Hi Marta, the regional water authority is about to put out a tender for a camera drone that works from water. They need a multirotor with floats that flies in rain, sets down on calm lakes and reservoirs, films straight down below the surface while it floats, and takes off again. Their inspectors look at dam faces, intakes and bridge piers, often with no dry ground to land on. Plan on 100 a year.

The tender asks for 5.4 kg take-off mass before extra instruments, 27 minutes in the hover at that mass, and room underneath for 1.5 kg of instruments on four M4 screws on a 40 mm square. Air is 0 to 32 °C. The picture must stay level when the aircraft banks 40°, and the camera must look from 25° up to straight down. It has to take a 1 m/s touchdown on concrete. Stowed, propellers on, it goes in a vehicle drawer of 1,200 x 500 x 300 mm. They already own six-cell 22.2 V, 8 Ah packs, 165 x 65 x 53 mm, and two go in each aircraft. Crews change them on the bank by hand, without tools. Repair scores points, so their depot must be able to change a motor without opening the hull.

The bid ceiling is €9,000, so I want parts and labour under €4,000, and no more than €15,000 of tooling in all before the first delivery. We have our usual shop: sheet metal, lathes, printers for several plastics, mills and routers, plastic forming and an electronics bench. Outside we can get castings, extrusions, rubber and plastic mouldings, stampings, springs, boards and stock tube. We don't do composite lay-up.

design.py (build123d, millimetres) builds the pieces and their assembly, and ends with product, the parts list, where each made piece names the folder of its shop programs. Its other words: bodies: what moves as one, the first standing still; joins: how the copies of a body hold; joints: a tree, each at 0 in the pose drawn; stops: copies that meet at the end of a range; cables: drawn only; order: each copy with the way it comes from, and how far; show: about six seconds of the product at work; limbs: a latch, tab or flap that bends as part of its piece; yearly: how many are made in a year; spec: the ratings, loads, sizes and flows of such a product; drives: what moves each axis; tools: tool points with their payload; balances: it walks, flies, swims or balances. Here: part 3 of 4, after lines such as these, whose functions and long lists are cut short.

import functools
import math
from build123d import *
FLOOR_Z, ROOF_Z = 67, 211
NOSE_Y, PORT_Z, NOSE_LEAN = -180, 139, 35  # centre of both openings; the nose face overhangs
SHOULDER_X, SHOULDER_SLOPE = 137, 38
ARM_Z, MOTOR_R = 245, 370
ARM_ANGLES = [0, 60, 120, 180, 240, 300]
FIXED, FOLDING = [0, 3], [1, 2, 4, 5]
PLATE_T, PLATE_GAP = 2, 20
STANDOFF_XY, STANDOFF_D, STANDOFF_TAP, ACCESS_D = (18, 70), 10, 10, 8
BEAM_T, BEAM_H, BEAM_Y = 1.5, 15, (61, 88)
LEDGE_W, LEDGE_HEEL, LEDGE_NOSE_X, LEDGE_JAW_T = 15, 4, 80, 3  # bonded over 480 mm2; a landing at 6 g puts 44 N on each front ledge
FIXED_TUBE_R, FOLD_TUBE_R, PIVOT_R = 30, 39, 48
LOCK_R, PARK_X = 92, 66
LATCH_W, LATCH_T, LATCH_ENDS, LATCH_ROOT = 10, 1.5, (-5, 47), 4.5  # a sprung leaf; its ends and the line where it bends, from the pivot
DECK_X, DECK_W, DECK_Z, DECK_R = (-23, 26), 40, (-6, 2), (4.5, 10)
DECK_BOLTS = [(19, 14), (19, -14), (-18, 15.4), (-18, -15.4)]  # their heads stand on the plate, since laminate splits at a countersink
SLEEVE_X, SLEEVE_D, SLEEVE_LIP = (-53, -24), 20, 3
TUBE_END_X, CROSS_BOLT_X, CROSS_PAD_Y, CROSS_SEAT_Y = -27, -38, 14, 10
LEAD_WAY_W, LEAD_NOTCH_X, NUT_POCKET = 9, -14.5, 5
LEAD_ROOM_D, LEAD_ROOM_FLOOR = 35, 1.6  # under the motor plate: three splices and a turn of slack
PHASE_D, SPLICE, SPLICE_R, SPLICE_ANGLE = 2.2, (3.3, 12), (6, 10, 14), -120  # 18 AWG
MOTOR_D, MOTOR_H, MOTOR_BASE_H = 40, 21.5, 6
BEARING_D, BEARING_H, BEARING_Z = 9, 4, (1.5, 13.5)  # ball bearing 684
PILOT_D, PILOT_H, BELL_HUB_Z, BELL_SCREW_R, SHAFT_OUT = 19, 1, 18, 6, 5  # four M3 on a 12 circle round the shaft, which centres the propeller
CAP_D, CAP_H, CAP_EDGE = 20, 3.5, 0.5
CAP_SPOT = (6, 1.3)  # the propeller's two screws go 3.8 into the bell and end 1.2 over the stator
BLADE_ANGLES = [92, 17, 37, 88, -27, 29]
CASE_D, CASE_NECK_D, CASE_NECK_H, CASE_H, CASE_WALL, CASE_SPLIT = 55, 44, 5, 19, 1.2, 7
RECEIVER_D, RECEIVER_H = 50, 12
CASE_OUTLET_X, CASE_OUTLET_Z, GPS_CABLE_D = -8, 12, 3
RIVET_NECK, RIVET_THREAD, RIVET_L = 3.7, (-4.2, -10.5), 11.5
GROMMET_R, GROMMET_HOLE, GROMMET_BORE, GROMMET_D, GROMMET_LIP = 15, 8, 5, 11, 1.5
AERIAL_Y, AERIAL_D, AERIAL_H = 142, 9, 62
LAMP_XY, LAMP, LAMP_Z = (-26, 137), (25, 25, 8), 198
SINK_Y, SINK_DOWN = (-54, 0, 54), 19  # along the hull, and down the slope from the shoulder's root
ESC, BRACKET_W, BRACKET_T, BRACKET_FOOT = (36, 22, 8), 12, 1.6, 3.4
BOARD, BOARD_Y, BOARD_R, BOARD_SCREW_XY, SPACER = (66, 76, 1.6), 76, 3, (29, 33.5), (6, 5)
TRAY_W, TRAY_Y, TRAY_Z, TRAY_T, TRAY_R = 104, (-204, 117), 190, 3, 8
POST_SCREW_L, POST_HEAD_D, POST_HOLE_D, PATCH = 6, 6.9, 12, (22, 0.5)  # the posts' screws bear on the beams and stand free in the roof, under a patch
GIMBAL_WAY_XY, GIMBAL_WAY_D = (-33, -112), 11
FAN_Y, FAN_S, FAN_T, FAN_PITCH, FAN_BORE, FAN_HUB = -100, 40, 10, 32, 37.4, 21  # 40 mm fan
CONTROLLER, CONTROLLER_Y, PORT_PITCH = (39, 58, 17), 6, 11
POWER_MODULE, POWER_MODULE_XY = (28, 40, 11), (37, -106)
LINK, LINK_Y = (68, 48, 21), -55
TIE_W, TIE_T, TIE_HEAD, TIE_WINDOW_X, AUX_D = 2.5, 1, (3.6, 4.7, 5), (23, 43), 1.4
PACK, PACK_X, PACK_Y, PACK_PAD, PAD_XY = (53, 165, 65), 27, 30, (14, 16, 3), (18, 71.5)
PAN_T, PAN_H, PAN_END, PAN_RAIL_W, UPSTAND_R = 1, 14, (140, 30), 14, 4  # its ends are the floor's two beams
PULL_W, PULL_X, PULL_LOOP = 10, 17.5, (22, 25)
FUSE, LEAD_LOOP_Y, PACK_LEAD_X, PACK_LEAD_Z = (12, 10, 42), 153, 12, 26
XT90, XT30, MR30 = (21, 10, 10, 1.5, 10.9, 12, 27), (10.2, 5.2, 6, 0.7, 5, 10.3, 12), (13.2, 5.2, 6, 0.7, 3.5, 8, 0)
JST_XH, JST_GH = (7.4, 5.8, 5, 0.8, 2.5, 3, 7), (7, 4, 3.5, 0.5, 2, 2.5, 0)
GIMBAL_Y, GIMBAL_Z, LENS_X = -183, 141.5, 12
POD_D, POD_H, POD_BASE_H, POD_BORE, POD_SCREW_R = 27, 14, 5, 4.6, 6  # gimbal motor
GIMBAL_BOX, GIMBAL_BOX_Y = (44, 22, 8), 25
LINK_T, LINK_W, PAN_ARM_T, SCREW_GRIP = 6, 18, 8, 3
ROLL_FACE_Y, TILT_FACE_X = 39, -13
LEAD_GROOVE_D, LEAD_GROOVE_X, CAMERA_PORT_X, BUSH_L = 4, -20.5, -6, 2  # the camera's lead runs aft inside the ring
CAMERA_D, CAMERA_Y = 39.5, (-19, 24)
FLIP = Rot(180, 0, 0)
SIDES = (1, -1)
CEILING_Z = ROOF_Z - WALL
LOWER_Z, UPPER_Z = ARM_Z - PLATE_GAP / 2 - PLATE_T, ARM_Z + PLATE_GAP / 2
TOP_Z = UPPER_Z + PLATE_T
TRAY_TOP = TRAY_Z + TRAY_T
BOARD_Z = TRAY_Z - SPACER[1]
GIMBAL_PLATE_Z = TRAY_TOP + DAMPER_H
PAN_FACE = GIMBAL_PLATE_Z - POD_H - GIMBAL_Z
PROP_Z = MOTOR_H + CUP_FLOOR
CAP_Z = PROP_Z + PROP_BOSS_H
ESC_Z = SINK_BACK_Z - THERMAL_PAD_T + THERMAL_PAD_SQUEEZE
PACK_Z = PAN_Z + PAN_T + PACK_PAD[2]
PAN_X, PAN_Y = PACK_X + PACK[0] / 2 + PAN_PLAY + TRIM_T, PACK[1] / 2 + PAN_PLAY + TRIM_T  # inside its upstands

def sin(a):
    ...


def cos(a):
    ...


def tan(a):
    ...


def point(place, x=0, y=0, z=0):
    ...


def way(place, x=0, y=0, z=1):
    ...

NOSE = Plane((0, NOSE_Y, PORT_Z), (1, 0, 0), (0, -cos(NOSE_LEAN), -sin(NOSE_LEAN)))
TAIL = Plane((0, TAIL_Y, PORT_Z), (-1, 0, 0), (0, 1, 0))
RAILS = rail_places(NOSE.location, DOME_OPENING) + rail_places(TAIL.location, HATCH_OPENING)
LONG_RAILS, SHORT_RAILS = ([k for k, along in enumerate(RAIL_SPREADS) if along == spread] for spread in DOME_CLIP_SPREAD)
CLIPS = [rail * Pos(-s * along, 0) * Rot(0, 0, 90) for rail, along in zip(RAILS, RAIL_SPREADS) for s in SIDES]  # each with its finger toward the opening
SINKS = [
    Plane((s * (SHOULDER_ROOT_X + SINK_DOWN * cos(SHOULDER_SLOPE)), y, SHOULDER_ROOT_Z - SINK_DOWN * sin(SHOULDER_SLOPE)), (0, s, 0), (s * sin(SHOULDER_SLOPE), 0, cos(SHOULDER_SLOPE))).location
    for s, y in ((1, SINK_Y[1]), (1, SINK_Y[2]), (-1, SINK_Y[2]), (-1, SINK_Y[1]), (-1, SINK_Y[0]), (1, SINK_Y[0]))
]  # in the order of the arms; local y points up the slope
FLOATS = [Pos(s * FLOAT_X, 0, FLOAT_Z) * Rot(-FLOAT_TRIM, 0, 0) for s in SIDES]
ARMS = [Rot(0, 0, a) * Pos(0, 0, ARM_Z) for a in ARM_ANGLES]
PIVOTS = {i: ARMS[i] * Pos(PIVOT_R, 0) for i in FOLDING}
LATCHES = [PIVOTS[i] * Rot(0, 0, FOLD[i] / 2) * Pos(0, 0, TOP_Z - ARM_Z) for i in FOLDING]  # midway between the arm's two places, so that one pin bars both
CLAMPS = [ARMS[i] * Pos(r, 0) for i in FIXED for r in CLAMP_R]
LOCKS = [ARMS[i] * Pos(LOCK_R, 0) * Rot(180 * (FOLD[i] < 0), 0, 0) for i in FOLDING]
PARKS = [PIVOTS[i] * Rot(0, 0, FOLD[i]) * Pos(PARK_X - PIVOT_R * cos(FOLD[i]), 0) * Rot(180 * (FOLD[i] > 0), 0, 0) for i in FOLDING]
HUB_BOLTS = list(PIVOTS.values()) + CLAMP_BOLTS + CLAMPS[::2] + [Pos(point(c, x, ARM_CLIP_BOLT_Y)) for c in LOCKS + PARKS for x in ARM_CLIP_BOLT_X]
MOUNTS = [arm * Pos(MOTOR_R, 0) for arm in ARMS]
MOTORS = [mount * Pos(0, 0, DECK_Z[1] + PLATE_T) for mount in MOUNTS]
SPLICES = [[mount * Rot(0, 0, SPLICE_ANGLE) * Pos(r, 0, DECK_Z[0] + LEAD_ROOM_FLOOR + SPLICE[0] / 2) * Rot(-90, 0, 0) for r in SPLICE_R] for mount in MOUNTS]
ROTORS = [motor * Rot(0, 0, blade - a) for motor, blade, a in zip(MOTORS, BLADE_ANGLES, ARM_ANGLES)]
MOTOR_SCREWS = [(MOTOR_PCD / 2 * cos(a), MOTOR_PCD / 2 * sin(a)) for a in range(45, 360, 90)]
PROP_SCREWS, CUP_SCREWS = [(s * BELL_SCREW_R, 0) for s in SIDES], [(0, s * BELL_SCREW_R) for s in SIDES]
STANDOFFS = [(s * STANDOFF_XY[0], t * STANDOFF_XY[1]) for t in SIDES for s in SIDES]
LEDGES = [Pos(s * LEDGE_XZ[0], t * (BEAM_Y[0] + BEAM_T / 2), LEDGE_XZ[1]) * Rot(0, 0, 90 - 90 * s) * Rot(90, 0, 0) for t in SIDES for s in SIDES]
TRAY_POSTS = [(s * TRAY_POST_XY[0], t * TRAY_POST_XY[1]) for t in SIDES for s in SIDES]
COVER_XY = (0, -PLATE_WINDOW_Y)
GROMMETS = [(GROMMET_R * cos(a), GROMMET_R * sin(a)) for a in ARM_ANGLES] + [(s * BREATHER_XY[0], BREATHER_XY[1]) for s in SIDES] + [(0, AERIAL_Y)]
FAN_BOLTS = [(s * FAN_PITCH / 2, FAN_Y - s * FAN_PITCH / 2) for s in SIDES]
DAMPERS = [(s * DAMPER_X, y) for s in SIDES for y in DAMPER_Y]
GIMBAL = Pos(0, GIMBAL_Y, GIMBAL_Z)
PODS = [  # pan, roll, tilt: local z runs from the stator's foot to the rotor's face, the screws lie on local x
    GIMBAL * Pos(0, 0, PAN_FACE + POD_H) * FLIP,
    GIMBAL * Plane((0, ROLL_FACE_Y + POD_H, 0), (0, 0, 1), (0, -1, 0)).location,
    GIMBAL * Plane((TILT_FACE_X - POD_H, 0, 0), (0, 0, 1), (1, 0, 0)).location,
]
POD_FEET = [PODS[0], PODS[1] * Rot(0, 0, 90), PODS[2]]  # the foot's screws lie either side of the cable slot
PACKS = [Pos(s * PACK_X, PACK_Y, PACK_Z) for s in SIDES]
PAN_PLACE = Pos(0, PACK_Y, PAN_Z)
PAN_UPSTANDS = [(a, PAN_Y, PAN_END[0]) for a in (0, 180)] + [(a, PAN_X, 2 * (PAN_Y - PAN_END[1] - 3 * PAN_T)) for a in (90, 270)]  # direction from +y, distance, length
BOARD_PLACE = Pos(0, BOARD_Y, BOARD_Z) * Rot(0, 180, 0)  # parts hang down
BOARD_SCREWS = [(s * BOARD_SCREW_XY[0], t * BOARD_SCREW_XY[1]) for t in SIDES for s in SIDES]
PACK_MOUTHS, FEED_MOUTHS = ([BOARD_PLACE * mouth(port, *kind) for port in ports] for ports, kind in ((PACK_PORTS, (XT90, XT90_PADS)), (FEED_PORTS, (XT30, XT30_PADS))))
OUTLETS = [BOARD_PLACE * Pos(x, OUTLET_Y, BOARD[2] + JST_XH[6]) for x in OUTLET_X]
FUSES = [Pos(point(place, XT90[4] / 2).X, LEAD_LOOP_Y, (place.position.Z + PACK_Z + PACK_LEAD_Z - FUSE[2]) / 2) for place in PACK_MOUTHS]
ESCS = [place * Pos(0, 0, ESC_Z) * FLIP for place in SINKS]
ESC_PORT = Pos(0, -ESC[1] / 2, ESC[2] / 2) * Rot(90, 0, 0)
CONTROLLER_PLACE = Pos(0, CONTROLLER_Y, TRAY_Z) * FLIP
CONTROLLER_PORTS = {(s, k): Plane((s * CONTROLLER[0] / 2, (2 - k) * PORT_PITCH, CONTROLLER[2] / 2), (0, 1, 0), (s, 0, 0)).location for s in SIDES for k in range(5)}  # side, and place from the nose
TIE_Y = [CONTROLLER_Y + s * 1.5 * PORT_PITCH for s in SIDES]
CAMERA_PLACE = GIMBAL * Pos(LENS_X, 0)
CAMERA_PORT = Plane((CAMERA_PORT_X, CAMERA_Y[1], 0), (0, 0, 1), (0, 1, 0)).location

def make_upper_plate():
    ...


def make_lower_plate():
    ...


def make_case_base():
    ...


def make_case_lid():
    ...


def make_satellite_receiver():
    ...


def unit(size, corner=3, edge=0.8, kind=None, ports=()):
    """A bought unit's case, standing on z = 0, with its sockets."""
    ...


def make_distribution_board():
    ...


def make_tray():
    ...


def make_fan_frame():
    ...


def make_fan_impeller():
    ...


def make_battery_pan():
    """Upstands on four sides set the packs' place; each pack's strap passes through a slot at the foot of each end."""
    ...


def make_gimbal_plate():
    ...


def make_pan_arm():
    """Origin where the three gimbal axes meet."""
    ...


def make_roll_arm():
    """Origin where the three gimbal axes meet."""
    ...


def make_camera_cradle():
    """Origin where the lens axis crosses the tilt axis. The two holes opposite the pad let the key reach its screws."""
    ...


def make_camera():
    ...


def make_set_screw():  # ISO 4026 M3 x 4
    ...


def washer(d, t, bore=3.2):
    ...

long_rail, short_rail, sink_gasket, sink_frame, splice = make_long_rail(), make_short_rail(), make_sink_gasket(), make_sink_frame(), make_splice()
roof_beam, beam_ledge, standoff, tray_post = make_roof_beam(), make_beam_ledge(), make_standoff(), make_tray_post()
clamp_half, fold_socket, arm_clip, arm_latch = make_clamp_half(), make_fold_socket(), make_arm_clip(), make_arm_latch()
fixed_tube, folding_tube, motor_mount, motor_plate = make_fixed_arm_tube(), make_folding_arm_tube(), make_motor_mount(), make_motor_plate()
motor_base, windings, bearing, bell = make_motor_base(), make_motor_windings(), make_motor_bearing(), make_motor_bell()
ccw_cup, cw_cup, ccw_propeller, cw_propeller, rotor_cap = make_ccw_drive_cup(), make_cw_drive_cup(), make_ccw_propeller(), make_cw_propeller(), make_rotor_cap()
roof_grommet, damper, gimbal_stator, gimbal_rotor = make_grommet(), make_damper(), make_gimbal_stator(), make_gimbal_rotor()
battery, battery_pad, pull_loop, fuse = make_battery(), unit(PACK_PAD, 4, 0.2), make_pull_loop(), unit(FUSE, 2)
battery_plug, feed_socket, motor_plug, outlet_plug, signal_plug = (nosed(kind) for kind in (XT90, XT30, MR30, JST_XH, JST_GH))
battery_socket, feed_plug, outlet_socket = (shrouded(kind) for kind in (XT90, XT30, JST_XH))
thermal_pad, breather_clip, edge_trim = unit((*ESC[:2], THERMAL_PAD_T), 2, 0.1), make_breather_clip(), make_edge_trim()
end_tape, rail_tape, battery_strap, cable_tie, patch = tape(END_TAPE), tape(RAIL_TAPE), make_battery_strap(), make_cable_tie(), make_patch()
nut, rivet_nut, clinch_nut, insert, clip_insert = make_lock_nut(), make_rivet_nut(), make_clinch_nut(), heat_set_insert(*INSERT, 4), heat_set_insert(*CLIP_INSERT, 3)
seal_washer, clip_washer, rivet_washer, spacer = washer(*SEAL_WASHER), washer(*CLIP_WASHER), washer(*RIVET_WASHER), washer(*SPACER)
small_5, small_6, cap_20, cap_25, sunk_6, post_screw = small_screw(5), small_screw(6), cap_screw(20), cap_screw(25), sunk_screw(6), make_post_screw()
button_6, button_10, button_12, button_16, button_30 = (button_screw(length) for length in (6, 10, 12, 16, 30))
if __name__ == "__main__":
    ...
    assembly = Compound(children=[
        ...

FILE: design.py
        *[place * beam_ledge for place in LEDGES],  # Beam ledge
        *[Pos(x, y, CEILING_Z - BEAM_T) * FLIP * clinch_nut for x, y in STANDOFFS],  # Beam nut
        *[Pos(x, y, ROOF_Z) * seal_washer for x, y in STANDOFFS],  # Sealing washer
        *[Pos(x, y, ROOF_Z) * patch for x, y in TRAY_POSTS],  # Roof patch
        *[Pos(x, y, CEILING_Z) * standoff for x, y in STANDOFFS],  # Standoff
        *[Pos(x, y, LOWER_Z + PLATE_T) * button_10 for x, y in STANDOFFS],  # Hub screw, thread lock
        Pos(0, 0, LOWER_Z) * make_lower_plate(),  # Lower centre plate-1
        Pos(0, 0, UPPER_Z) * make_upper_plate(),  # Upper centre plate-1
        *[place * turn * clamp_half for turn in (FLIP, Pos()) for place in CLAMPS],  # Clamp half
        *[place * fold_socket for place in PIVOTS.values()],  # Fold socket
        *[place * arm_clip for place in LOCKS + PARKS],  # Arm clip
        *[place * arm_latch for place in LATCHES],  # Arm latch
        *[place * Pos(0, 0, TOP_Z - ARM_Z + LATCH_T * (k < len(PIVOTS))) * button_30 for k, place in enumerate(HUB_BOLTS)],  # Hub bolt
        *[place * Pos(0, 0, LOWER_Z - ARM_Z) * FLIP * nut for place in HUB_BOLTS],  # Hub nut
        *[ARMS[i] * fixed_tube for i in FIXED],  # Fixed arm tube
        *[ARMS[i] * folding_tube for i in FOLDING],  # Folding arm tube
        *[place * motor_mount for place in MOUNTS],  # Motor mount
        *[place * Pos(CROSS_BOLT_X, CROSS_SEAT_Y) * Rot(-90, 0, 0) * cap_25 for place in MOUNTS],  # Cross bolt
        *[place * Pos(CROSS_BOLT_X, -CROSS_SEAT_Y) * Rot(90, 0, 0) * nut for place in MOUNTS],  # Cross nut
        *[place * Pos(0, 0, -PLATE_T) * motor_plate for place in MOTORS],  # Motor plate
        *[place * Pos(x, y) * button_10 for place in MOTORS for x, y in DECK_BOLTS],  # Plate screw

        *[place * Pos(x, y, DECK_Z[0] + NUT_POCKET) * FLIP * nut for place in MOUNTS for x, y in DECK_BOLTS],  # Plate nut
        *[place * Pos(x, y, -PLATE_T) * FLIP * button_6 for place in MOTORS for x, y in MOTOR_SCREWS],  # Motor screw, thread lock
        *[place * splice for places in SPLICES for place in places],  # Motor splice
        *[place * motor_base for place in MOTORS],  # Motor base
        *[place * windings for place in MOTORS],  # Motor stator
        *[place * Pos(0, 0, z) * bearing for place in MOTORS for z in BEARING_Z],  # Motor bearing
        *[place * bell for place in ROTORS],  # Motor bell
        *[place * Pos(0, 0, MOTOR_H) * ccw_cup for place in ROTORS[0::2]],  # Drive cup CCW
        *[place * Pos(0, 0, MOTOR_H) * cw_cup for place in ROTORS[1::2]],  # Drive cup CW
        *[place * Pos(x, y, PROP_Z) * sunk_6 for place in ROTORS for x, y in CUP_SCREWS],  # Cup screw, thread lock
        *[place * Pos(0, 0, PROP_Z) * ccw_propeller for place in ROTORS[0::2]],  # Propeller CCW
        *[place * Pos(0, 0, PROP_Z) * cw_propeller for place in ROTORS[1::2]],  # Propeller CW
        *[place * Pos(0, 0, CAP_Z) * rotor_cap for place in ROTORS],  # Rotor cap
        *[place * Pos(x, y, CAP_Z + CAP_H - CAP_SPOT[1]) * button_16 for place in ROTORS for x, y in PROP_SCREWS],  # Propeller screw, thread lock
        Pos(0, 0, TOP_Z) * make_case_base(),  # Receiver case base-1
        Pos(0, 0, TOP_Z + CASE_NECK_H + 0.5) * make_satellite_receiver(),  # Satellite receiver-1
        Pos(0, 0, TOP_Z) * make_case_lid(),  # Receiver case lid-1
        BOARD_PLACE * make_distribution_board(),  # Distribution board-1
        *[place * battery_socket for place in PACK_MOUTHS],  # Battery socket
        *[place * FLIP * feed_socket for place in FEED_MOUTHS],  # Feed socket
        *[place * FLIP * feed_plug for place in FEED_MOUTHS],  # Feed plug
        *[place * outlet_socket for place in OUTLETS],  # Outlet socket
        *[place * outlet_plug for place in OUTLETS],  # Outlet plug
        *[Pos(x, BOARD_Y + y, BOARD_Z) * spacer for x, y in BOARD_SCREWS],  # Board spacer
        *[Pos(x, BOARD_Y + y, TRAY_TOP) * nut for x, y in BOARD_SCREWS],  # Board nut
        *[Pos(x, BOARD_Y + y, BOARD_Z - BOARD[2]) * FLIP * button_16 for x, y in BOARD_SCREWS],  # Board screw
        Pos(0, 0, TRAY_Z) * make_tray(),  # Tray-1
        *[Pos(x, y, TRAY_TOP) * tray_post for x, y in TRAY_POSTS],  # Tray post
        *[Pos(x, y, TRAY_Z) * FLIP * button_10 for x, y in TRAY_POSTS],  # Tray screw, thread lock
        *[Pos(x, y, CEILING_Z) * post_screw for x, y in TRAY_POSTS],  # Post screw, thread lock
        Pos(0, FAN_Y, TRAY_Z) * FLIP * make_fan_frame(),  # Fan frame-1
        Pos(0, FAN_Y, TRAY_Z) * FLIP * make_fan_impeller(),  # Fan impeller-1
        *[Pos(x, y, TRAY_TOP) * cap_20 for x, y in FAN_BOLTS],  # Fan bolt
        *[Pos(x, y, TRAY_Z - FAN_T) * FLIP * nut for x, y in FAN_BOLTS],  # Fan nut
        CONTROLLER_PLACE * unit(CONTROLLER, 3, 0.8, JST_GH, CONTROLLER_PORTS.values()),  # Flight controller-1
        *[CONTROLLER_PLACE * port * signal_plug for port in CONTROLLER_PORTS.values()],  # Signal plug
        *[Pos(0, y, TRAY_Z) * cable_tie for y in TIE_Y],  # Cable tie
        Pos(*POWER_MODULE_XY, TRAY_Z) * FLIP * unit(POWER_MODULE),  # Power module-1
        Pos(0, LINK_Y, TRAY_Z) * FLIP * unit(LINK),  # Radio link-1
        PAN_PLACE * make_battery_pan(),  # Battery pan-1
        *[PAN_PLACE * Pos(0, s * (PAN_Y - PAN_END[1] / 2)) * end_tape for s in SIDES],  # Pan end tape
        *[PAN_PLACE * Pos(s * (PAN_X - (PAN_RAIL_W + PAN_T) / 2), 0) * rail_tape for s in SIDES],  # Pan rail tape
        *[PAN_PLACE * Rot(0, 0, a) * Pos(0, reach + PAN_T / 2, PAN_H) * edge_trim for a, reach, _ in PAN_UPSTANDS],  # Edge trim
        *[PAN_PLACE * Pos(s * PACK_X, 0) * battery_strap for s in SIDES],  # Battery strap
        *[place * Pos(s * PAD_XY[0], t * PAD_XY[1], -PACK_PAD[2]) * battery_pad for place in PACKS for t in SIDES for s in SIDES],  # Battery pad
        *[place * battery for place in PACKS],  # Battery
        *[place * Pos(s * PULL_X, PACK[1] / 2, PACK[2]) * pull_loop for place, s in zip(PACKS, SIDES)],  # Pull loop
        *[place * battery_plug for place in PACK_MOUTHS],  # Battery plug
        *[place * fuse for place in FUSES],  # Pack fuse
        *[Pos(x, GIMBAL_Y + y, TRAY_TOP) * damper for x, y in DAMPERS],  # Damper
        Pos(0, GIMBAL_Y, GIMBAL_PLATE_Z) * make_gimbal_plate(),  # Gimbal plate-1
        Pos(0, GIMBAL_Y + GIMBAL_BOX_Y, GIMBAL_PLATE_Z + PLATE_T) * unit(GIMBAL_BOX),  # Gimbal controller-1
        *[place * gimbal_stator for place in POD_FEET],  # Gimbal motor stator
        *[place * gimbal_rotor for place in PODS],  # Gimbal motor rotor
        *[place * Pos(s * POD_SCREW_R, 0, -grip) * FLIP * small_6 for place, grip in zip(POD_FEET, (PLATE_T, SCREW_GRIP, SCREW_GRIP)) for s in SIDES],  # Gimbal screw, thread lock
        *[place * Pos(s * POD_SCREW_R, 0, POD_H + SCREW_GRIP) * small_6 for place in PODS for s in SIDES],  # Gimbal screw, thread lock
        GIMBAL * make_pan_arm(),  # Pan arm-1
        GIMBAL * make_roll_arm(),  # Roll arm-1
        CAMERA_PLACE * make_camera_cradle(),  # Camera cradle-1
        GIMBAL * Pos(TILT_FACE_X, 0) * Rot(0, 90, 0) * washer(POD_BORE - 0.1, BUSH_L),  # Cable bush-1
        CAMERA_PLACE * make_camera(),  # Camera-1
        CAMERA_PLACE * CAMERA_PORT * signal_plug,  # Camera plug-1
        CAMERA_PLACE * Pos(0, 0, -CAMERA_D / 2 - 4) * FLIP * make_set_screw(),  # Camera set screw, thread lock-1
    ])


# ---- Wiring
# Supply: two 6S packs in parallel, 22.2 V, 36 A in the hover and 96 A at full thrust, each by 12 AWG leads, an 80 A fuse and an XT90 to the distribution board.
#   22.2 V, 16 A each, 16 AWG and an XT30: six 40 A speed controllers; from each, an MR30 and three 18 AWG phases through a roof grommet and the arm tube to its motor.
#   22.2 V behind a 3 A fuse of its own: the power module (0.4 A), which gives 5 V, 2 A to the flight controller, and through it to the satellite receiver and status lamp.
#   22.2 V behind a 1.1 A resettable fuse each: radio link (0.4 A), fan (0.05 A) and gimbal controller (0.5 A). A short in one leaves the others and the flight controller running.
#   12 V, 1 A from the gimbal controller: pan, roll and tilt motors with their encoders, and the camera, through the hollow shafts.
# One radio carries control and video in turn on one aerial, so neither jams the other.
# The flight controller sends each speed controller its throttle on a signal lead. It stops the motors when the pilot disarms; the packs' plugs cut all power.
# Flight packs have no protection chip: the fuses guard against a short, and the flight controller lands when the power module reads a low voltage.
# The tray is wired on the bench; what joins it to the hull plugs in through the hatch. The phases are fed outward from the hull before the tray goes in.
# They are soldered to the motors' own leads and sealed, since a plug would corrode there; a motor lifts off with its plate, on a turn of slack, and bares its three splices.
RED, BLACK, GREY = "red rubber", "black rubber", "grey rubber"
FEED_D, PACK_LEAD_D, SIGNAL_D, GIMBAL_LEAD_D = 2.4, 4, 1.6, 1.1
PHASE_Z, UNDER_TRAY_Z, SIGNAL_Z, AUX_Z = 199, 187.8, 185.5, 168.5  # levels at which the wires cross the hull
FEED_Z, CONTROLLER_Z = FEED_MOUTHS[0].position.Z, TRAY_Z - CONTROLLER[2] / 2
BOX_Y, BOX_Z = GIMBAL_Y + GIMBAL_BOX_Y + GIMBAL_BOX[1] / 2, GIMBAL_PLATE_Z + PLATE_T + 3


def cable(d, finish, *corners, bodies=()):
    """A cable along straight runs, rounded at each corner. bodies: (index of a corner, the body that carries it and those after it)."""
    spots, through = [Vector(c) for c in corners], []
    runs = [b - a for a, b in zip(spots, spots[1:])]
    wants = [0, *(4 * d * tan(a.get_angle(b) / 2) for a, b in zip(runs, runs[1:])), 0]
    shares = [min(1, 0.96 * run.length / max(a + b, 0.001)) for run, a, b in zip(runs, wants, wants[1:])]
    for k, spot in enumerate(spots):
        body = ([name for first, name in bodies if first <= k] or ["airframe"])[-1]
        back = wants[k] * min(shares[max(k - 1, 0):k + 1])
        ends = [(run.normalized(), s) for run, s in ((runs[k - 1], -1), (runs[k % len(runs)], 1)) if (k > 0 or s > 0) and (k < len(runs) or s < 0)]
        for heading, s in ends[:1] if back < 0.2 else ends:
            through.append([body, list(spot + heading * s * back), list(heading)])
    return {"d": d, "finish": finish, "through": through}


def controller_lead(i, y, level, plug=0):
    """The first two corners of a lead that leaves speed controller i at y along the hull, and climbs to level."""
    start = point(SINKS[i], 0, ESC[1] / 2 + plug, ESC_Z - ESC[2] / 2) + Vector(0, y, 0)
    return [start, start + way(SINKS[i], 0, 1, 0) * ((level - start.Z) / sin(SHOULDER_SLOPE))]


def signal_port(side, k):
    """Where the lead leaves the flight controller's plug."""
    return point(CONTROLLER_PLACE * CONTROLLER_PORTS[side, k], 0, 0, JST_GH[5])


def phase_wires(i):
    side, arm, wires = math.copysign(1, cos(ARM_ANGLES[i])), ARMS[i], []
    for k, (out, across) in enumerate(((-0.65, -1.13), (1.3, 0), (-0.65, 1.13))):
        lane, r = (k - 1) * 2.5, GROMMET_R + out
        level = PHASE_Z + (k - 1) * PHASE_D
        beside = (-3.4, 3.4, 3.4)[k], (0, -1.2, 1.2)[k]  # past the pivot bolt
        foot = point(arm, r, across, level - ARM_Z)
        splice, low, boss = SPLICES[i][k], DECK_Z[0] + LEAD_ROOM_FLOOR + PHASE_D / 2, 2.5 - MOTOR_D / 2
        slack = [point(MOUNTS[i] * Rot(0, 0, a), SPLICE_R[k] + PHASE_D, 0, low) for a in (115, 65, 15, -35)]
        wires.append(cable(
            PHASE_D, BLACK, *controller_lead(i, side * (k - 1) * MR30[4], level, MR30[5]), (side * 45, foot.Y + side * lane / 2, level), foot, point(arm, r, across, -out),
            point(arm, (FOLD_TUBE_R if i in FOLDING else FIXED_TUBE_R) + 2, *beside), point(arm, LOCK_R, *beside),
            point(MOUNTS[i], SLEEVE_X[0] - 20, lane, low), point(MOUNTS[i], boss + 2, lane, low), *slack,
            *[point(splice, 0, 0, s * (SPLICE[1] / 2 + past)) for s, past in ((1, 2), (1, 0), (-1, 0), (-1, 2))], point(MOUNTS[i], boss + 2, -lane, low + PHASE_D), point(MOTORS[i], boss, -lane),
            bodies=[(5, ARM_BODY[i])],
        ))
    return wires


def feed_wires(i):
    side, row = math.copysign(1, cos(ARM_ANGLES[i])), SINK_Y.index(round(SINKS[i].position.Y))
    pins = sorted(((point(FEED_MOUTHS[i], s * XT30[4] / 2, 0, XT30[6]), finish) for s, finish in zip(SIDES, (RED, BLACK))), key=lambda pin: pin[0].Y)
    wires = []
    for k, (pin, finish) in enumerate(pins):
        lane = side * (57 + 3 * (2 * row + k))
        start, level = controller_lead(i, 11.5 + 3 * k, FEED_Z)
        along = [(lane, level.Y, FEED_Z), (lane, pin.Y, FEED_Z)] if row < 2 else [(side * (78 + 2 * k), level.Y, FEED_Z), (side * (64 + 2 * k), pin.Y, FEED_Z)]
        wires.append(cable(FEED_D, finish, start, level, *along, pin))
    return wires


def signal_lead(i):
    side, row = math.copysign(1, cos(ARM_ANGLES[i])), SINK_Y.index(round(SINKS[i].position.Y))
    port = signal_port(side, row + 1 + (side > 0))
    start, level = controller_lead(i, -12, SIGNAL_Z)
    return cable(SIGNAL_D, GREY, start, level, (side * 69, level.Y, SIGNAL_Z), (side * (58 + 3 * (row == 1)), port.Y, SIGNAL_Z), (side * 50, port.Y, CONTROLLER_Z), port)


def pack_leads(k):
    """From the pack's end up to its plug; the red lead passes the fuse."""
    red, black = (point(PACK_MOUTHS[k], s * XT90[4] / 2, 0, XT90[5]) for s in SIDES)
    rear, low = PACK_Y + PACK[1] / 2, PACK_Z + PACK_LEAD_Z
    red_x, black_x = (math.copysign(min(abs(pin.X), PACK_LEAD_X), pin.X) for pin in (red, black))  # inboard of the strap
    return [
        cable(PACK_LEAD_D, RED, (red_x, rear, low), (red.X, LEAD_LOOP_Y, low), FUSES[k].position),
        cable(PACK_LEAD_D, RED, point(FUSES[k], 0, 0, FUSE[2]), (red.X, LEAD_LOOP_Y, red.Z), red),
        cable(PACK_LEAD_D, BLACK, (black_x, rear, low), (black.X, LEAD_LOOP_Y, low), (black.X, LEAD_LOOP_Y, black.Z), black),
    ]


def aux_wires():
    """From the four fused outlets forward, tied up against the flight controller and clear of the packs' way in."""
    wires, z, turn_y, (way_x, way_y) = [], TRAY_Z - CONTROLLER[2] - AUX_D / 2, LINK_Y + LINK[1] / 2 + 6, GIMBAL_WAY_XY
    for finish, s in ((RED, 1), (BLACK, -1)):
        o = s * JST_XH[4] / 2
        module, link, fan, gimbal = (
            [pin, (pin.X, pin.Y, AUX_Z), (pin.X, pin.Y - 9, AUX_Z), (pin.X, TIE_Y[0] + 4, z), (pin.X, TIE_Y[1] - 5, z)] for pin in (point(place, -o, 0, JST_XH[5]) for place in OUTLETS)
        )
        module_x, fan_x, fan_lane, gimbal_lane = POWER_MODULE_XY[0] + 9 + o, -FAN_S / 2, o - LINK[0] / 2 - 3, o - LINK[0] / 2 - 7.5
        wires += [
            cable(AUX_D, finish, *module, (module_x, turn_y, z), (module_x, -60, CONTROLLER_Z + 2), (module_x, POWER_MODULE_XY[1] + POWER_MODULE[1] / 2, CONTROLLER_Z + 2)),
            cable(AUX_D, finish, *link, (link[0].X, LINK_Y + LINK[1] / 2, z)),
            cable(AUX_D, finish, *fan, (fan_lane, turn_y - 2, z), (fan_lane, FAN_Y + 20, z), (fan_lane, FAN_Y - o, TRAY_Z - FAN_T / 2), (fan_x, FAN_Y - o, TRAY_Z - FAN_T / 2)),
            cable(AUX_D, finish, *gimbal, (gimbal_lane, turn_y + 2, z), (gimbal_lane, FAN_Y + 10, z), (way_x + o, way_y - 2, z), (way_x + o, way_y - 2, 198), (-14 + o, BOX_Y + 10, BOX_Z), (-14 + o, BOX_Y, BOX_Z)),
        ]
    return wires


def data_cables():
    x, z, outlet_z, link_back, (way_x, way_y) = CASE_OUTLET_X, UNDER_TRAY_Z, TOP_Z + CASE_OUTLET_Z, LINK_Y + LINK[1] / 2, GIMBAL_WAY_XY
    gps, lamp, link, supply = signal_port(-1, 0), signal_port(-1, 4), signal_port(1, 0), signal_port(1, 1)
    over, edge, rear, module_x = TRAY_TOP + 2, TRAY_W / 2, TRAY_Y[1] + 3, POWER_MODULE_XY[0] + 2
    return [
        cable(GPS_CABLE_D, BLACK, (x, -math.sqrt(RECEIVER_D**2 / 4 - x * x), outlet_z), (x, -CASE_D / 2 - 3, outlet_z), (*COVER_XY, outlet_z), (*COVER_XY, over),
              (-edge - 6, gps.Y - 9, over), (-edge - 6, gps.Y - 6, gps.Z - 3), (-edge + 12, gps.Y, gps.Z), gps),
        cable(2, BLACK, (module_x, POWER_MODULE_XY[1] + POWER_MODULE[1] / 2, supply.Z), (module_x, supply.Y, supply.Z), supply),
        cable(2, BLACK, (30, link_back, link.Z), (30, link.Y, link.Z), link),
        *[cable(AUX_D, finish, lamp + Vector(0, o, 0), (-47 + o, lamp.Y + o, lamp.Z), (-47 + o, lamp.Y + 16, z), (-47 + o, rear - o, z), (-5, lamp_y - o, z), (-5, lamp_y - o, LAMP_Z + 4), (LAMP_XY[0] + LAMP[0] / 2, lamp_y - o, LAMP_Z + 4))
          for finish, o, lamp_y in ((RED, 1, LAMP_XY[1] - 6), (BLACK, -1, LAMP_XY[1] - 6))],
        cable(2, BLACK, (29, link_back, z), (29, link_back + 6, z), (48, link_back + 20, z), (48, rear, z), (0, AERIAL_Y, z), (0, AERIAL_Y, ROOF_Z + GROMMET_LIP - 11)),
        cable(2, BLACK, (-LINK[0] / 2, LINK_Y - 8, 180), (-45, LINK_Y - 8, 180), (-45, FAN_Y + 6, 175), (way_x, way_y + 2.5, 175), (way_x, way_y + 2.5, 201), (-8, BOX_Y + 12, BOX_Z), (-8, BOX_Y, BOX_Z)),
    ]


def gimbal_leads():
    """From the controller down the pan shaft and along the arms' slots; each ends on its motor's stator or on the camera."""
    box_y, top = GIMBAL_BOX_Y - GIMBAL_BOX[1] / 2, GIMBAL_PLATE_Z - GIMBAL_Z + PLATE_T + 5
    slot_z, leg_y, roll_y, side_x = PAN_FACE - 6, ROLL_FACE_Y + POD_H + LINK_T - 0.5, ROLL_FACE_Y - LINK_T + 1, TILT_FACE_X - POD_H - LINK_T + 0.5

    def lead(*corners, bodies=()):
        return cable(GIMBAL_LEAD_D, BLACK, *[point(GIMBAL, *c) for c in corners], bodies=bodies)

    def down(x, o):
        return [(x, box_y, top + o), (x, -o, top + o), (x, -o, slot_z - o), (x, leg_y - o, slot_z - o)]

    side, lane, foot_x = POD_D / 2 + 6, GIMBAL_LEAD_D + 0.1, TILT_FACE_X - POD_H
    groove_x, plug_x, plug_y = LENS_X + LEAD_GROOVE_X - 0.5, LENS_X + CAMERA_PORT_X, CAMERA_Y[1] + JST_GH[5]
    return [wire for o in (-lane / 2, lane / 2) for wire in (  # power and data to each
        lead((side - 3 + o, box_y, top), (side + o, o, top), (side + o, o, PAN_FACE + POD_H - 3), (POD_D / 2, o, PAN_FACE + POD_H - 3)),
        lead(*down(0, o), (0, leg_y - o, 10 + o), (0, ROLL_FACE_Y + POD_H, 10 + o), bodies=[(2, "pan link")]),
        lead(*down(lane, o), (lane, leg_y - o, o), (lane, roll_y, o), (side_x + lane, roll_y, o), (side_x + lane, 10, o), (foot_x, 10, o), bodies=[(2, "pan link"), (5, "roll link")]),
        lead(*down(-lane, o), (-lane, leg_y - o, o), (-lane, roll_y + lane, o), (side_x, roll_y + lane, o), (side_x, 0, o), (TILT_FACE_X - 3, 0, o),
             (groove_x, 0, o), (groove_x, plug_y + 4.5, o), (plug_x, plug_y + 4.5, o), (plug_x, plug_y, o),
             bodies=[(2, "pan link"), (5, "roll link"), (8, "camera")]),
    )]


# ---- Product
def copies(name, first, count=1):
    return [f"{name}-{first + k}" for k in range(count)]


def of_arm(name, i, count=1):
    return copies(name, i * count + 1, count)


def made(folder, material, finish):
    return {"folder": folder, "material": material, "finish": finish}


def bought(name, material, finish, grams, **more):
    return {"bought": name, "material": material, "finish": finish, "grams": grams, **more}


def standard(name, finish="blackened steel"):
    return {"bought": name, "material": "stainless steel 316", "finish": finish}


def tapped(d, pitch, spots, start, end):
    return [{"male": False, "d": d, "pitch": pitch, "from": [x, y, start], "to": [x, y, end]} for x, y in spots]


def put(names, heading, travel, **more):
    return {"put": [names] if isinstance(names, str) else names, "from": [round(v, 4) for v in heading], "travel": travel, **more}


def hinge(name, on, moves, place, **more):
    return {"name": name, "type": "hinge", "on": on, "moves": moves, "at": list(place.position), "axis": list(way(place)), **more}


ABOVE, BELOW = (0, 0, 1), (0, 0, -1)
ARM_NAMES = ["right", "rear right", "rear left", "left", "front left", "front right"]
ARM_BODY = [f"{name} arm" if i in FOLDING else "airframe" for i, name in enumerate(ARM_NAMES)]
ROTOR_JOINTS = [f"{name} rotor" for name in ARM_NAMES]
FOLD_JOINTS = {i: f"{ARM_NAMES[i]} fold" for i in FOLDING}
TUBES = [f"Fixed arm tube-{FIXED.index(i) + 1}" if i in FIXED else f"Folding arm tube-{FOLDING.index(i) + 1}" for i in range(6)]
PROPELLERS, CUPS = ([f"{name} {'CW' if i % 2 else 'CCW'}-{i // 2 + 1}" for i in range(6)] for name in ("Propeller", "Drive cup"))
PAN_TAPES = copies("Pan end tape", 1, 2) + copies("Pan rail tape", 1, 2)
RAIL_NAMES = {k: f"{name} clip rail-{n}" for name, rails in (("Long", LONG_RAILS), ("Short", SHORT_RAILS)) for n, k in enumerate(rails, 1)}
ARM_CLIPS = range(1, len(LOCKS + PARKS) + 1)
ARM_LATCHES = range(1, len(LATCHES) + 1)
STOWED = {joint: (a - blade + 90) % 180 - 90 for joint, a, blade in zip(ROTOR_JOINTS, ARM_ANGLES, BLADE_ANGLES)}  # blades along their arms
MOTOR = "brushless outrunner motor 3510, 350 KV, 22.2 V 350 W, shaft 4"
POD = "brushless gimbal motor 2208, 12 V 2 W, with magnetic encoder, hollow shaft"
FAN = "axial fan 40 x 40 x 10, 24 V 1.2 W, 11 m3/h"
POD_SCREWS = [(s * POD_SCREW_R, 0) for s in SIDES]
GIMBAL_SCREW, PROP_SCREW, CLIP_SCREW = "Gimbal screw, thread lock", "Propeller screw, thread lock", "Clip screw, nylon patch"
NYLON, LAMINATE, ALUMINIUM = ("PA12", "black plastic"), ("phenolic laminate", "#1c1c1e plastic"), ("aluminium 6061-T6", "black anodised")
SHEET, FOAM = ("aluminium 5052-H32", "black anodised"), ("foam", "#141210 foam")


def motor_parts(i):
    return of_arm("Motor base", i) + of_arm("Motor stator", i) + of_arm("Motor bearing", i, 2)


def drive_steps(i):
    """The mount is slid onto the tube with epoxy and bolted; it cures on a flat jig that holds all six decks level. Motor and plate are built aside, spliced and screwed down."""
    across = way(MOUNTS[i], 0, 1, 0)
    return [
        put(of_arm("Motor mount", i), way(MOUNTS[i], 1, 0, 0), 45),
        put(of_arm("Cross nut", i), -across, 15),
        put(of_arm("Cross bolt", i), across, 35),
        put(of_arm("Motor splice", i, 3), ABOVE, 15),
        {"group": f"drive {i + 1}", "steps": [
            {"put": motor_parts(i) + of_arm("Motor bell", i)},
            put(CUPS[i], ABOVE, 30),
            put(of_arm("Cup screw, thread lock", i, 2), ABOVE, 25),
            put(of_arm("Motor plate", i), BELOW, 15),
            put(of_arm("Motor screw, thread lock", i, 4), BELOW, 15),
        ]},
        put(f"@drive {i + 1}", ABOVE, 30),
        put(of_arm("Plate nut", i, 4), BELOW, 15),
        put(of_arm("Plate screw", i, 4), ABOVE, 45),
    ]


def rail_steps(k):
    """Each comes through its own opening, except those beside the hatch, which are longer than it is high and come through the nose. Its two screws hold it while the adhesive cures."""
    inward, out = way(RAILS[k], 0, 55, 0), way(RAILS[k]) * 60
    beside_hatch = RAILS[k].position.Y > 0 and abs(inward.X) > 1
    return [
        {"group": f"rail {k + 1}", "steps": [{"put": [RAIL_NAMES[k]]}, put(of_arm("Clip insert", k, 2), way(RAILS[k]), 10)]},
        {"put": [f"@rail {k + 1}"], "path": [list(inward), *([[0, -40, 0], [0, 0, 9], [0, -280, 0], list(NOSE.z_dir * 110)] if beside_hatch else [list(out)])]},
    ]


def controller_steps(i):
    inward, side = -way(SINKS[i]), math.copysign(1, SINKS[i].position.X)
    clear = inward * 12
    middle = Vector(-side * 105, 0, PORT_Z - SINKS[i].position.Z + 6)
    return [
        {"group": f"controller {i + 1}", "steps": [
            {"put": of_arm("Heat sink", i)},
            put(of_arm("Sink gasket", i), -inward, 15),
            put(of_arm("Thermal pad", i), inward, 15),
            put(of_arm("Speed controller", i), inward, 15),
            put(of_arm("Controller bracket", i), inward, 20),
            put(of_arm("Bracket screw, thread lock", i, 2), inward, 20),
        ]},
        {"put": [f"@controller {i + 1}"], "path": [list(clear), list(middle - clear), [0, 300, 0]]},
        put(of_arm("Sink frame", i), -inward, 15),
        put(of_arm("Sink screw, thread lock", i, 4), -inward, 15),
    ]


def beam_steps(k, side):
    """Lengthwise through the nearer opening, lifted to the ceiling and turned across; the standoffs, spaced by a drilled bar, draw it up from outside.
    Before they are tight, each ledge is slid sideways over its tongue and pushed out into the adhesive. It cures with the hull upside down, so that its lower jaw lies on the tongue without play."""
    return [
        {"group": f"beam {k}", "steps": [{"put": [f"Roof beam-{k}"]}, put(copies("Beam nut", 2 * k - 1, 2), BELOW, 10)]},
        {"put": [f"@beam {k}"], "turn": {"at": [0, side * STANDOFF_XY[1], CEILING_Z], "axis": ABOVE, "angle": 65}, "path": [[0, 0, -50], [0, side * 320, 0]]},
        put(copies("Sealing washer", 2 * k - 1, 2), ABOVE, 10),
        put(copies("Standoff", 2 * k - 1, 2), ABOVE, 35),
        *[{"put": [name], "path": [[-1.5 * s, 0, 0], [0, -side * LEDGE_W, 0], [-80 * s, 0, -50], [0, side * 320, 0]]} for name, s in zip(copies("Beam ledge", 2 * k - 1, 2), SIDES)],
    ]


def plug_step(name, place, kind):
    """Through the hatch, over to the socket and into it."""
    out = way(place) * (kind[2] + 8)
    ahead = place.position + out
    return {"put": [name], "path": [list(out), [0, 0, PORT_Z - ahead.Z], [-ahead.X, 0, 0], [0, 300, 0]]}


GIMBAL_STEPS = [
    {"put": ["Camera cradle-1"]},
    put("Cable bush-1", (-1, 0, 0), 15),
    put(["Gimbal motor stator-3", "Gimbal motor rotor-3"], (-1, 0, 0), 20),
    put(copies(GIMBAL_SCREW, 11, 2), (1, 0, 0), 60),
    {"group": "roll link", "steps": [
        {"put": ["Roll arm-1"]},
        put(["Gimbal motor stator-2", "Gimbal motor rotor-2"], (0, 1, 0), 20),
        put(copies(GIMBAL_SCREW, 9, 2), (0, -1, 0), 20),
    ]},
    put("@roll link", (-1, 0, 0), 80),
    put(copies(GIMBAL_SCREW, 5, 2), (-1, 0, 0), 20),
    put("Camera-1", (0, -1, 0), 50),
    put("Camera set screw, thread lock-1", BELOW, 15),
    {"put": ["Camera plug-1"], "path": [[0, JST_GH[2], 0], [0, 0, 40]]},
    {"group": "pan link", "steps": [
        {"put": ["Pan arm-1"]},
        put(["Gimbal motor stator-1", "Gimbal motor rotor-1"], ABOVE, 20),
        put(copies(GIMBAL_SCREW, 7, 2), BELOW, 20),
    ]},
    put("@pan link", (0, 1, 0), 100),
    put(copies(GIMBAL_SCREW, 3, 2), (0, 1, 0), 20),
    put("Gimbal plate-1", ABOVE, 15),
    put(copies(GIMBAL_SCREW, 1, 2), ABOVE, 15),
    put("Gimbal controller-1", ABOVE, 15),
]
TRAY_STEPS = [
    {"put": ["Tray-1"]},
    put(copies("Tray post", 1, 4), ABOVE, 20),
    put(copies("Tray screw, thread lock", 1, 4), BELOW, 20),
    put(["Fan frame-1", "Fan impeller-1"], BELOW, 20),
    put(copies("Fan bolt", 1, 2), ABOVE, 30),
    put(copies("Fan nut", 1, 2), BELOW, 20),
    put(["Flight controller-1", "Power module-1", "Radio link-1"], BELOW, 30),
    {"group": "board", "steps": [
        {"put": ["Distribution board-1"]},
        put(copies("Battery socket", 1, 2) + copies("Feed socket", 1, 6) + copies("Outlet socket", 1, 4), BELOW, 15),
        put(copies("Board screw", 1, 4), BELOW, 25),
        put(copies("Board spacer", 1, 4), ABOVE, 20),
    ]},
    put("@board", BELOW, 35),
    put(copies("Board nut", 1, 4), ABOVE, 15),
    put(copies("Outlet plug", 1, 4), BELOW, 15),
    {"put": copies("Cable tie", 1, 2), "in_place": "tied"},
    put(copies("Damper", 1, 4), ABOVE, 25),
    {"group": "gimbal", "steps": GIMBAL_STEPS},
    {"put": ["@gimbal"], "path": [[0, 0, 2.8], [0, -90, 0]]},
]
HUB_STEPS = [  # built upside down: the bolts stand in the upper plate, and every piece drops over its own
    {"put": ["Upper centre plate-1"]},
    put(copies("Arm latch", 1, 4), ABOVE, 15),
    put(copies("Hub bolt", 1, len(HUB_BOLTS)), ABOVE, 40),
    put(copies("Clamp half", 5, 4) + copies("Arm clip", 5, 4), BELOW, 35),
    put(copies("Fixed arm tube", 1, 2), BELOW, 35),
    put(copies("Clamp half", 1, 4), BELOW, 35),
    *[step for k, i in enumerate(FOLDING, 1) for step in (
        {"group": f"arm {k}", "steps": [{"put": [TUBES[i]]}, put(f"Arm clip-{k}", way(ARMS[i], -1, 0, 0), 70), put(f"Fold socket-{k}", way(ARMS[i], -1, 0, 0), 45)]},
        put(f"@arm {k}", BELOW, 35),
    )],
    put("Lower centre plate-1", BELOW, 15),
    put(copies("Hub nut", 1, len(HUB_BOLTS)), BELOW, 15),
]
ORDER = [
    {"put": ["Hull-1"]},
    *[step for k in (4, 6, 5, 7, 0, 2, 1, 3) for step in rail_steps(k)],  # the tail's first, and at each opening those at its sides
    *beam_steps(1, 1),
    *beam_steps(2, -1),
    *[{"put": [name], "path": [[0, 0, -50], [0, 300, 0]]} for name in copies("Backing washer", 1, 2)],
    put(copies("Rivet nut", 1, 2), ABOVE, 20),
    put("Dome seal-1", NOSE.z_dir, 15),
    put("Hatch seal-1", TAIL.z_dir, 15),
    put(copies("Leg mount", 1, 2), BELOW, 20),

    {"group": "payload plate", "steps": [{"put": ["Payload plate-1"]}, put(copies("Payload insert", 1, 4), BELOW, 15)]},
    put("@payload plate", BELOW, 20),
    *[step for i in range(6) for step in controller_steps(i)],
    put(copies("Grommet", 1, len(GROMMETS)) + ["Clear grommet-1"], ABOVE, 15),
    put("Aerial-1", ABOVE, 25),
    {"group": "lamp", "steps": [{"put": ["Lamp post-1"]}, put("Status lamp-1", ABOVE, 20)]},
    {"put": ["@lamp"], "path": [[0, 0, -50], [0, 100, 0]]},
    {"group": "pan", "steps": [
        {"put": ["Battery pan-1"]},
        put(copies("Battery pad", 1, 8) + copies("Edge trim", 1, 4) + copies("Breather clip", 1, 2), ABOVE, 25),
        put(PAN_TAPES, BELOW, 10),
        {"put": copies("Battery strap", 1, 2), "in_place": "threaded"},  # left open, their ends out through the hatch, until the packs are in
    ]},
    {"put": ["@pan"], "path": [[0, 0, 45], [0, -400, 0]]},
    {"put": ["Right breather tube-1", "Left breather tube-1"], "in_place": "threaded"},
    {"group": "tray", "steps": TRAY_STEPS},
    {"put": ["@tray"], "path": [[0, 0, -28], [0, -400, 0]]},
    put(copies("Post screw, thread lock", 1, 4), ABOVE, 20),
    put(copies("Roof patch", 1, 4), ABOVE, 10),
    {"group": "hub", "steps": HUB_STEPS},
    put("@hub", ABOVE, 70),
    put(copies("Hub screw, thread lock", 1, 4), ABOVE, 40),
    *[step for i in range(6) for step in drive_steps(i)],
    put("Receiver case base-1", ABOVE, 15),
    put("Satellite receiver-1", ABOVE, 20),
    put("Receiver case lid-1", ABOVE, 20),
    {"put": ["Cable cover-1"], "path": [[0, 0, 2], [-5, 0, 0], [0, 4, 0], [-150, 0, 0]]},  # after the receiver's plug has gone down through both plates and the roof
    put(copies("Cover screw, thread lock", 1, 2), ABOVE, 70),
    *[plug_step(f"Signal plug-{k}", CONTROLLER_PLACE * port, JST_GH) for k, port in enumerate(CONTROLLER_PORTS.values(), 1)],
    *[plug_step(f"Motor plug-{k}", place * ESC_PORT, MR30) for k, place in enumerate(ESCS, 1)],
    *[plug_step(f"Feed plug-{k}", place, XT30) for k, place in enumerate(FEED_MOUTHS, 1)],
    *[step for k in (1, 2) for step in (
        {"group": f"pack {k}", "steps": [{"put": [f"Battery-{k}"]}, put(f"Pull loop-{k}", (0, 1, 1), 60)]},
        {"put": [f"@pack {k}"], "path": [[0, 0, 23], [0, 250, 0]]},
    )],
    put(copies("Pack fuse", 1, 2) + copies("Battery plug", 1, 2), TAIL.z_dir, 60),  # each trails its pack on the leads
    put("Dome-1", NOSE.z_dir, 70),
    put("Hatch-1", TAIL.z_dir, 25),
    *[put(copies(name, first, 8), face.z_dir, 25) for first, face in ((1, NOSE), (9, TAIL)) for name in ("Clip washer", "Turn clip", CLIP_SCREW)],
    *[step for k, s in enumerate(SIDES, 1) for step in (
        put(f"Float strip-{k}", (s * cos(40), 0, -sin(40)), 60),
        {"group": f"float {k}", "steps": [{"put": [f"Float-{k}"]}, put(f"Float plug-{k}", way(FLOATS[0], 0, 1, 0), 310)]},
        put(f"@float {k}", (s * cos(40), 0, -sin(40)), 60),
    )],
    put("Front leg arch-1", (0, -1, 0), 60),
    put("Rear leg arch-1", (0, 1, 0), 110),
    put(copies("Foot pad", 1, 4), BELOW, 15),
    put(PROPELLERS, ABOVE, 25),
    put(copies("Rotor cap", 1, 6), ABOVE, 20),
    put(copies(PROP_SCREW, 1, 12), ABOVE, 25),
]


def jaws(angle, *clips):
    return {f"arm clip {k} jaw {n}": angle for k in clips for n in (1, 2)}


def latches(angle, *arms):
    return {f"arm latch {k}": angle for k in arms}


def spin(turns):
    """All rotors so many turns on from their stowed place, each its own way round."""
    return {joint: STOWED[joint] + 360 * turns * (-1) ** i for i, joint in enumerate(ROTOR_JOINTS)}


product = {
    "name": "Amphibious hexacopter camera drone with floats",
    "yearly": 100,
    "balances": True,
    "pieces": {
        "Hull": {**made("hull", "PA6", "white paint"), "inside": "black paint"},
        "Dome": made("dome", "acrylic", "clear"),
        "Hatch": made("hatch", "acrylic", "black plastic"),  # opaque, so that no light falls on the dome from behind
        "Dome seal": made("dome_seal", "foam", "black foam"),
        "Hatch seal": made("hatch_seal", "foam", "black foam"),
        "Turn clip": made("turn_clip", *NYLON),
        "Long clip rail": made("long_rail", "PA6", "black plastic"),  # the hull's own nylon, so both swell alike
        "Short clip rail": made("short_rail", "PA6", "black plastic"),
        "Float plug": made("float_plug", *FOAM),
        "Leg mount": made("leg_mount", *NYLON),
        "Front leg arch": made("front_leg", *NYLON),
        "Rear leg arch": made("rear_leg", *NYLON),
        "Foot pad": made("foot_pad", "foam", "black foam"),
        "Heat sink": made("heat_sink", "aluminium 6061-T6", "anodised aluminium"),
        "Sink gasket": made("sink_gasket", "foam", "black foam"),
        "Sink frame": made("sink_frame", "aluminium 5052-H32", "anodised aluminium"),
        "Controller bracket": made("controller_bracket", *NYLON),
        "Lamp post": made("lamp_post", *NYLON),
        "Cable cover": made("cable_cover", *NYLON),
        "Standoff": made("standoff", *ALUMINIUM),
        "Roof beam": made("roof_beam", *SHEET),
        "Beam ledge": made("beam_ledge", "PA6", "black plastic"),
        "Battery pan": made("battery_pan", *SHEET),
        "Payload plate": made("payload_plate", *NYLON),
        "Breather clip": made("breather_clip", *NYLON),
        "Lower centre plate": made("lower_plate", *ALUMINIUM),
        "Upper centre plate": made("upper_plate", *ALUMINIUM),
        "Clamp half": made("clamp_half", *ALUMINIUM),
        "Fold socket": made("fold_socket", *NYLON),
        "Arm clip": made("arm_clip", *NYLON),
        "Arm latch": made("arm_latch", *NYLON),
        "Motor mount": made("motor_mount", *NYLON),
        "Motor plate": made("motor_plate", *LAMINATE),
        "Drive cup CCW": made("ccw_drive_cup", *NYLON),
        "Drive cup CW": made("cw_drive_cup", *NYLON),
        "Rotor cap": made("rotor_cap", *ALUMINIUM),
        "Receiver case base": made("case_base", *NYLON),
        "Receiver case lid": made("case_lid", *NYLON),
        "Distribution board": made("distribution_board", "FR4", "green"),
        "Tray": made("tray", *LAMINATE),
        "Tray post": made("tray_post", *ALUMINIUM),
        "Gimbal plate": made("gimbal_plate", *LAMINATE),
        "Pan arm": made("pan_arm", *NYLON),
        "Roll arm": made("roll_arm", *NYLON),
        "Camera cradle": made("camera_cradle", "aluminium 6061-T6", "anodised aluminium"),
        # The tubes are stock, but their supplier cuts them and drills the two cross holes in a jig
        "Fixed arm tube": bought("carbon fibre tube, roll-wrapped, 16 x 14, 313 long", "carbon fibre", "#2a2826 plastic", 23),
        "Folding arm tube": bought("carbon fibre tube, roll-wrapped, 16 x 14, 304 long", "carbon fibre", "#2a2826 plastic", 22),
        # A float is a stock length of pipe insulation, 30 kg/m3, round a plug of the shop's own foam, which is five times as dense
        "Float": bought("closed-cell polyethylene foam tube, black, 87 x 38, 300 long", *FOAM, 43),
        "Motor splice": bought("solder sleeve for 18 AWG, adhesive-lined, 3.3 x 12", "polyolefin and solder", "black plastic", 0.2),
        "Motor base": bought(MOTOR, "aluminium 7075", "black anodised", 13, threads=tapped(3, 0.5, MOTOR_SCREWS, 0, 4.5)),
        "Motor stator": bought(MOTOR, "copper on silicon steel", "copper", 54),
        "Motor bearing": bought(MOTOR, "stainless steel", "steel", 1),
        "Motor bell": bought(MOTOR, "aluminium and steel", "black anodised", 37, threads=tapped(3, 0.5, PROP_SCREWS + CUP_SCREWS, MOTOR_H + PILOT_H, BELL_HUB_Z)),
        "Propeller CCW": bought("propeller 13 x 4.5 inch, anticlockwise, bore 4, two holes 12 apart", "PA6-GF30", "#a9a7a3 plastic", 19),
        "Propeller CW": bought("propeller 13 x 4.5 inch, clockwise, bore 4, two holes 12 apart", "PA6-GF30", "#a9a7a3 plastic", 19),
        "Speed controller": bought("brushless speed controller 6S 40 A, with MR30 socket", "circuit board in a sleeve", "black plastic", 26),
        "Thermal pad": bought("thermal pad 36 x 22 x 3, 3 W/mK, soft, self-adhesive on both sides", "rubber, ceramic-filled", "grey rubber", 4.8),
        "Flight controller": bought("flight controller 5 V, two inertial units, barometer and recorder", "aluminium", "dark grey paint", 46),
        "Power module": bought("power module, 6S to 5 V 3 A, with voltage sensing", "ABS", "black plastic", 36),
        "Radio link": bought("radio link for control and video, time-shared, 2.4 GHz 100 mW, 6S supply", "aluminium", "dark grey paint", 70),
        "Satellite receiver": bought("satellite receiver with compass, 5 V", "ABS", "black plastic", 37),
        "Status lamp": bought("status LED module 5 V 0.5 W", "PC", "white plastic", 13),
        "Aerial": bought("stub aerial 2.4 GHz with bulkhead socket", "TPU", "black plastic", 9),
        "Fan frame": bought(FAN, "pbt, glass-filled", "black plastic", 9.9),
        "Fan impeller": bought(FAN, "pbt, glass-filled, on a steel ring magnet", "dark grey plastic", 6.8),
        "Battery": bought("lithium polymer battery 6S 22.2 V 8 Ah 25C, with balance lead", "lithium polymer", "#1d1e22 plastic", 1186),  # 1194 with its plug
        "Battery socket": bought("XT90PW-M board connector", "PA6", "yellow plastic", 9),
        "Battery plug": bought("XT90-S connector, anti-spark", "PA6", "yellow plastic", 8),
        "Feed socket": bought("XT30PW-F board connector", "PA6", "yellow plastic", 1.2),
        "Feed plug": bought("XT30U-M connector", "PA6", "yellow plastic", 1),
        "Motor plug": bought("MR30-M connector, three poles", "PA6", "yellow plastic", 1.2),
        "Outlet socket": bought("JST XH board connector, two poles", "PA6", "white plastic", 0.2),
        "Outlet plug": bought("JST XH connector, two poles", "PA6", "white plastic", 0.2),
        **{name: bought("JST GH connector, four poles", "PA6", "white plastic", 0.1) for name in ("Signal plug", "Camera plug")},
        "Pack fuse": bought("MIDI fuse 80 A 32 V, in a heat-shrink sleeve", "PA6", "black plastic", 8),
        "Battery pad": bought("hook-and-loop tape 16 mm, self-adhesive", "fabric", "black fabric", 0.2),
        "Pan end tape": bought("acrylic foam tape 19 x 1.1, double-sided, 140 long", "foam", "grey foam", 2.1),
        "Pan rail tape": bought("acrylic foam tape 12 x 1.1, double-sided, 120 long", "foam", "grey foam", 1.1),
        "Edge trim": bought("EPDM edge trim for 1 mm sheet, with a side bulb of soft sponge 10, 100 long", "foam", "black foam", 3.2),
        "Battery strap": bought("hook-and-loop cinch strap 20 x 600", "fabric", "black fabric", 10),
        "Cable tie": bought("cable tie 2.5 x 160, nylon, 80 N", "pa66", "black plastic", 0.45, flexible=True),
        "Pull loop": bought("webbing 10 mm, self-adhesive at its ends", "fabric", "black fabric", 1.4),
        "Float strip": bought("hook-and-loop tape 38 mm, self-adhesive", "fabric", "black fabric", 4),
        "Gimbal controller": bought("three-axis gimbal controller, 6S supply, 12 V out", "ABS", "black plastic", 14),
        "Gimbal motor stator": bought(POD, "aluminium and copper", "dark grey paint", 16, threads=tapped(2.5, 0.45, POD_SCREWS, 0, POD_BASE_H)),
        "Gimbal motor rotor": bought(POD, "aluminium and steel", "dark grey paint", 11, threads=tapped(2.5, 0.45, POD_SCREWS, POD_H, POD_H - 3.6)),
        "Camera": bought("4K camera module 12.4 megapixel, 12 V, with inertial sensor", "aluminium and glass", "black paint", 65),
        "Damper": bought("gimbal damping ball 12 x 10", "silicone", "grey rubber", 1.3),
        "Grommet": bought("rubber grommet for an 8 mm hole, 8 x 5, 2 mm panel", "rubber EPDM", "black rubber", 0.35),
        "Clear grommet": bought("clear blind grommet for an 8 mm hole, 2 mm panel", "soft PVC", "clear", 0.4, flexible=True),
        # The hoses come straight; the gooseneck is set in hot water
        "Right breather tube": bought("PVC hose 5 x 3, 280 long", "soft PVC", "clear", 4, flexible=True),
        "Left breather tube": bought("PVC hose 5 x 3, 280 long", "soft PVC", "clear", 4, flexible=True),
        "Sealing washer": bought("sealing washer 7 x 19 x 6, closed-cell EPDM sponge", "foam", "black foam", 0.22),
        "Roof patch": bought("sealing patch 22 x 0.5, butyl on film, self-adhesive", "rubber, butyl", "white plastic", 0.25),
        "Post screw, thread lock": bought("flanged button head screw M3 x 6", "stainless steel 316", "blackened steel", 0.6, threads=[{"male": True, "d": 3, "pitch": 0.5, "from": [0, 0, 0], "to": [0, 0, -POST_SCREW_L]}]),
        "Board spacer": bought("aluminium round spacer M3 x 5, plain, outside 6", "aluminium", "plain aluminium", 0.27),
        "Rivet nut": bought("blind rivet nut M3, closed end, knurled, flat head with seal, sheet 2-3.5", "stainless steel 316", "stainless steel", 1.5, set=True, threads=tapped(3, 0.5, [(0, 0)], *RIVET_THREAD)),
        "Beam nut": {"bought": "CLINCH M4"},
        "Backing washer": standard("ISO7089 M5", "stainless steel"),
        "Payload insert": {"bought": "INSERT M4x6"},
        "Clip insert": {"bought": "INSERT M3x5"},
        "Clip washer": {"bought": "NYLON M3", "finish": "black plastic"},
        CLIP_SCREW: standard("ISO7380 M3x16", "stainless steel"),  # the patch keeps its setting; liquid thread lock would craze the acrylic
        **{name: standard("ISO7380 M3x16") for name in (PROP_SCREW, "Board screw")},
        **{name: standard("ISO7380 M3x10") for name in ("Tray screw, thread lock", "Hub screw, thread lock", "Plate screw")},
        "Cover screw, thread lock": standard("ISO7380 M3x12"),
        "Motor screw, thread lock": standard("ISO7380 M3x6"),
        "Cable bush": bought("nylon bush 3.2 x 4.5 x 2", "PA6", "white plastic", 0.02),
        **{name: standard("ISO7380 M2.5x6") for name in ("Bracket screw, thread lock", GIMBAL_SCREW)},
        "Sink screw, thread lock": standard("ISO7380 M2.5x5"),
        "Cup screw, thread lock": standard("ISO10642 M3x6"),
        "Fan bolt": standard("ISO4762 M3x20"),
        "Cross bolt": standard("ISO4762 M3x25"),
        "Hub bolt": standard("ISO7380 M3x30"),
        "Camera set screw, thread lock": standard("ISO4026 M3x4"),
        **{name: standard("ISO10511 M3", "stainless steel") for name in ("Board nut", "Hub nut", "Cross nut", "Plate nut", "Fan nut")},
    },
    "bodies": {
        "airframe": ["Hull-1"],
        **{ARM_BODY[i]: [
            TUBES[i], f"Fold socket-{k}", *motor_parts(i), *of_arm("Motor splice", i, 3),
            *[c for name in ("Motor mount", "Cross bolt", "Cross nut", "Motor plate") for c in of_arm(name, i)],
            *[c for name in ("Plate screw", "Plate nut", "Motor screw, thread lock") for c in of_arm(name, i, 4)],
        ] for k, i in enumerate(FOLDING, 1)},
        **{joint: [*of_arm("Motor bell", i), CUPS[i], *of_arm("Cup screw, thread lock", i, 2), PROPELLERS[i], *of_arm("Rotor cap", i), *of_arm(PROP_SCREW, i, 2)] for i, joint in enumerate(ROTOR_JOINTS)},
        "pan link": ["Gimbal motor rotor-1", "Pan arm-1", "Gimbal motor stator-2", *copies(GIMBAL_SCREW, 3, 2), *copies(GIMBAL_SCREW, 7, 2)],
        "roll link": ["Gimbal motor rotor-2", "Roll arm-1", "Gimbal motor stator-3", *copies(GIMBAL_SCREW, 5, 2), *copies(GIMBAL_SCREW, 9, 2)],
        "camera": ["Gimbal motor rotor-3", "Camera cradle-1", "Cable bush-1", "Camera-1", "Camera plug-1", "Camera set screw, thread lock-1", *copies(GIMBAL_SCREW, 11, 2)],
        "fan": ["Fan impeller-1"],
        **{f"clip {k}": [f"Turn clip-{k}"] for k in range(1, len(CLIPS) + 1)},
    },
    "joins": [
        *[[name, "Hull-1", "glue"] for name in (  # polyurethane adhesive on flamed and primed nylon, which gives as the hull swells; or the seals' own
            "Dome seal-1", "Hatch seal-1", "Payload plate-1", "Lamp post-1", *copies("Leg mount", 1, 2), *copies("Backing washer", 1, 2), *copies("Roof patch", 1, 4),
        )],
        *[[name, "Hull-1", "glue"] for name in RAIL_NAMES.values()],  # stiff two-part polyurethane over the whole face, which also seals round each insert
        *[[name, RAIL_NAMES[k], "press"] for k in range(len(RAILS)) for name in of_arm("Clip insert", k, 2)],
        *[[name, "Hull-1", "glue"] for name in copies("Beam ledge", 1, 4)],  # the hull's own nylon, bonded like the rails; the beams lie dry between ledges and ceiling
        *[[name, other, "glue"] for name in PAN_TAPES for other in ("Hull-1", "Battery pan-1")],
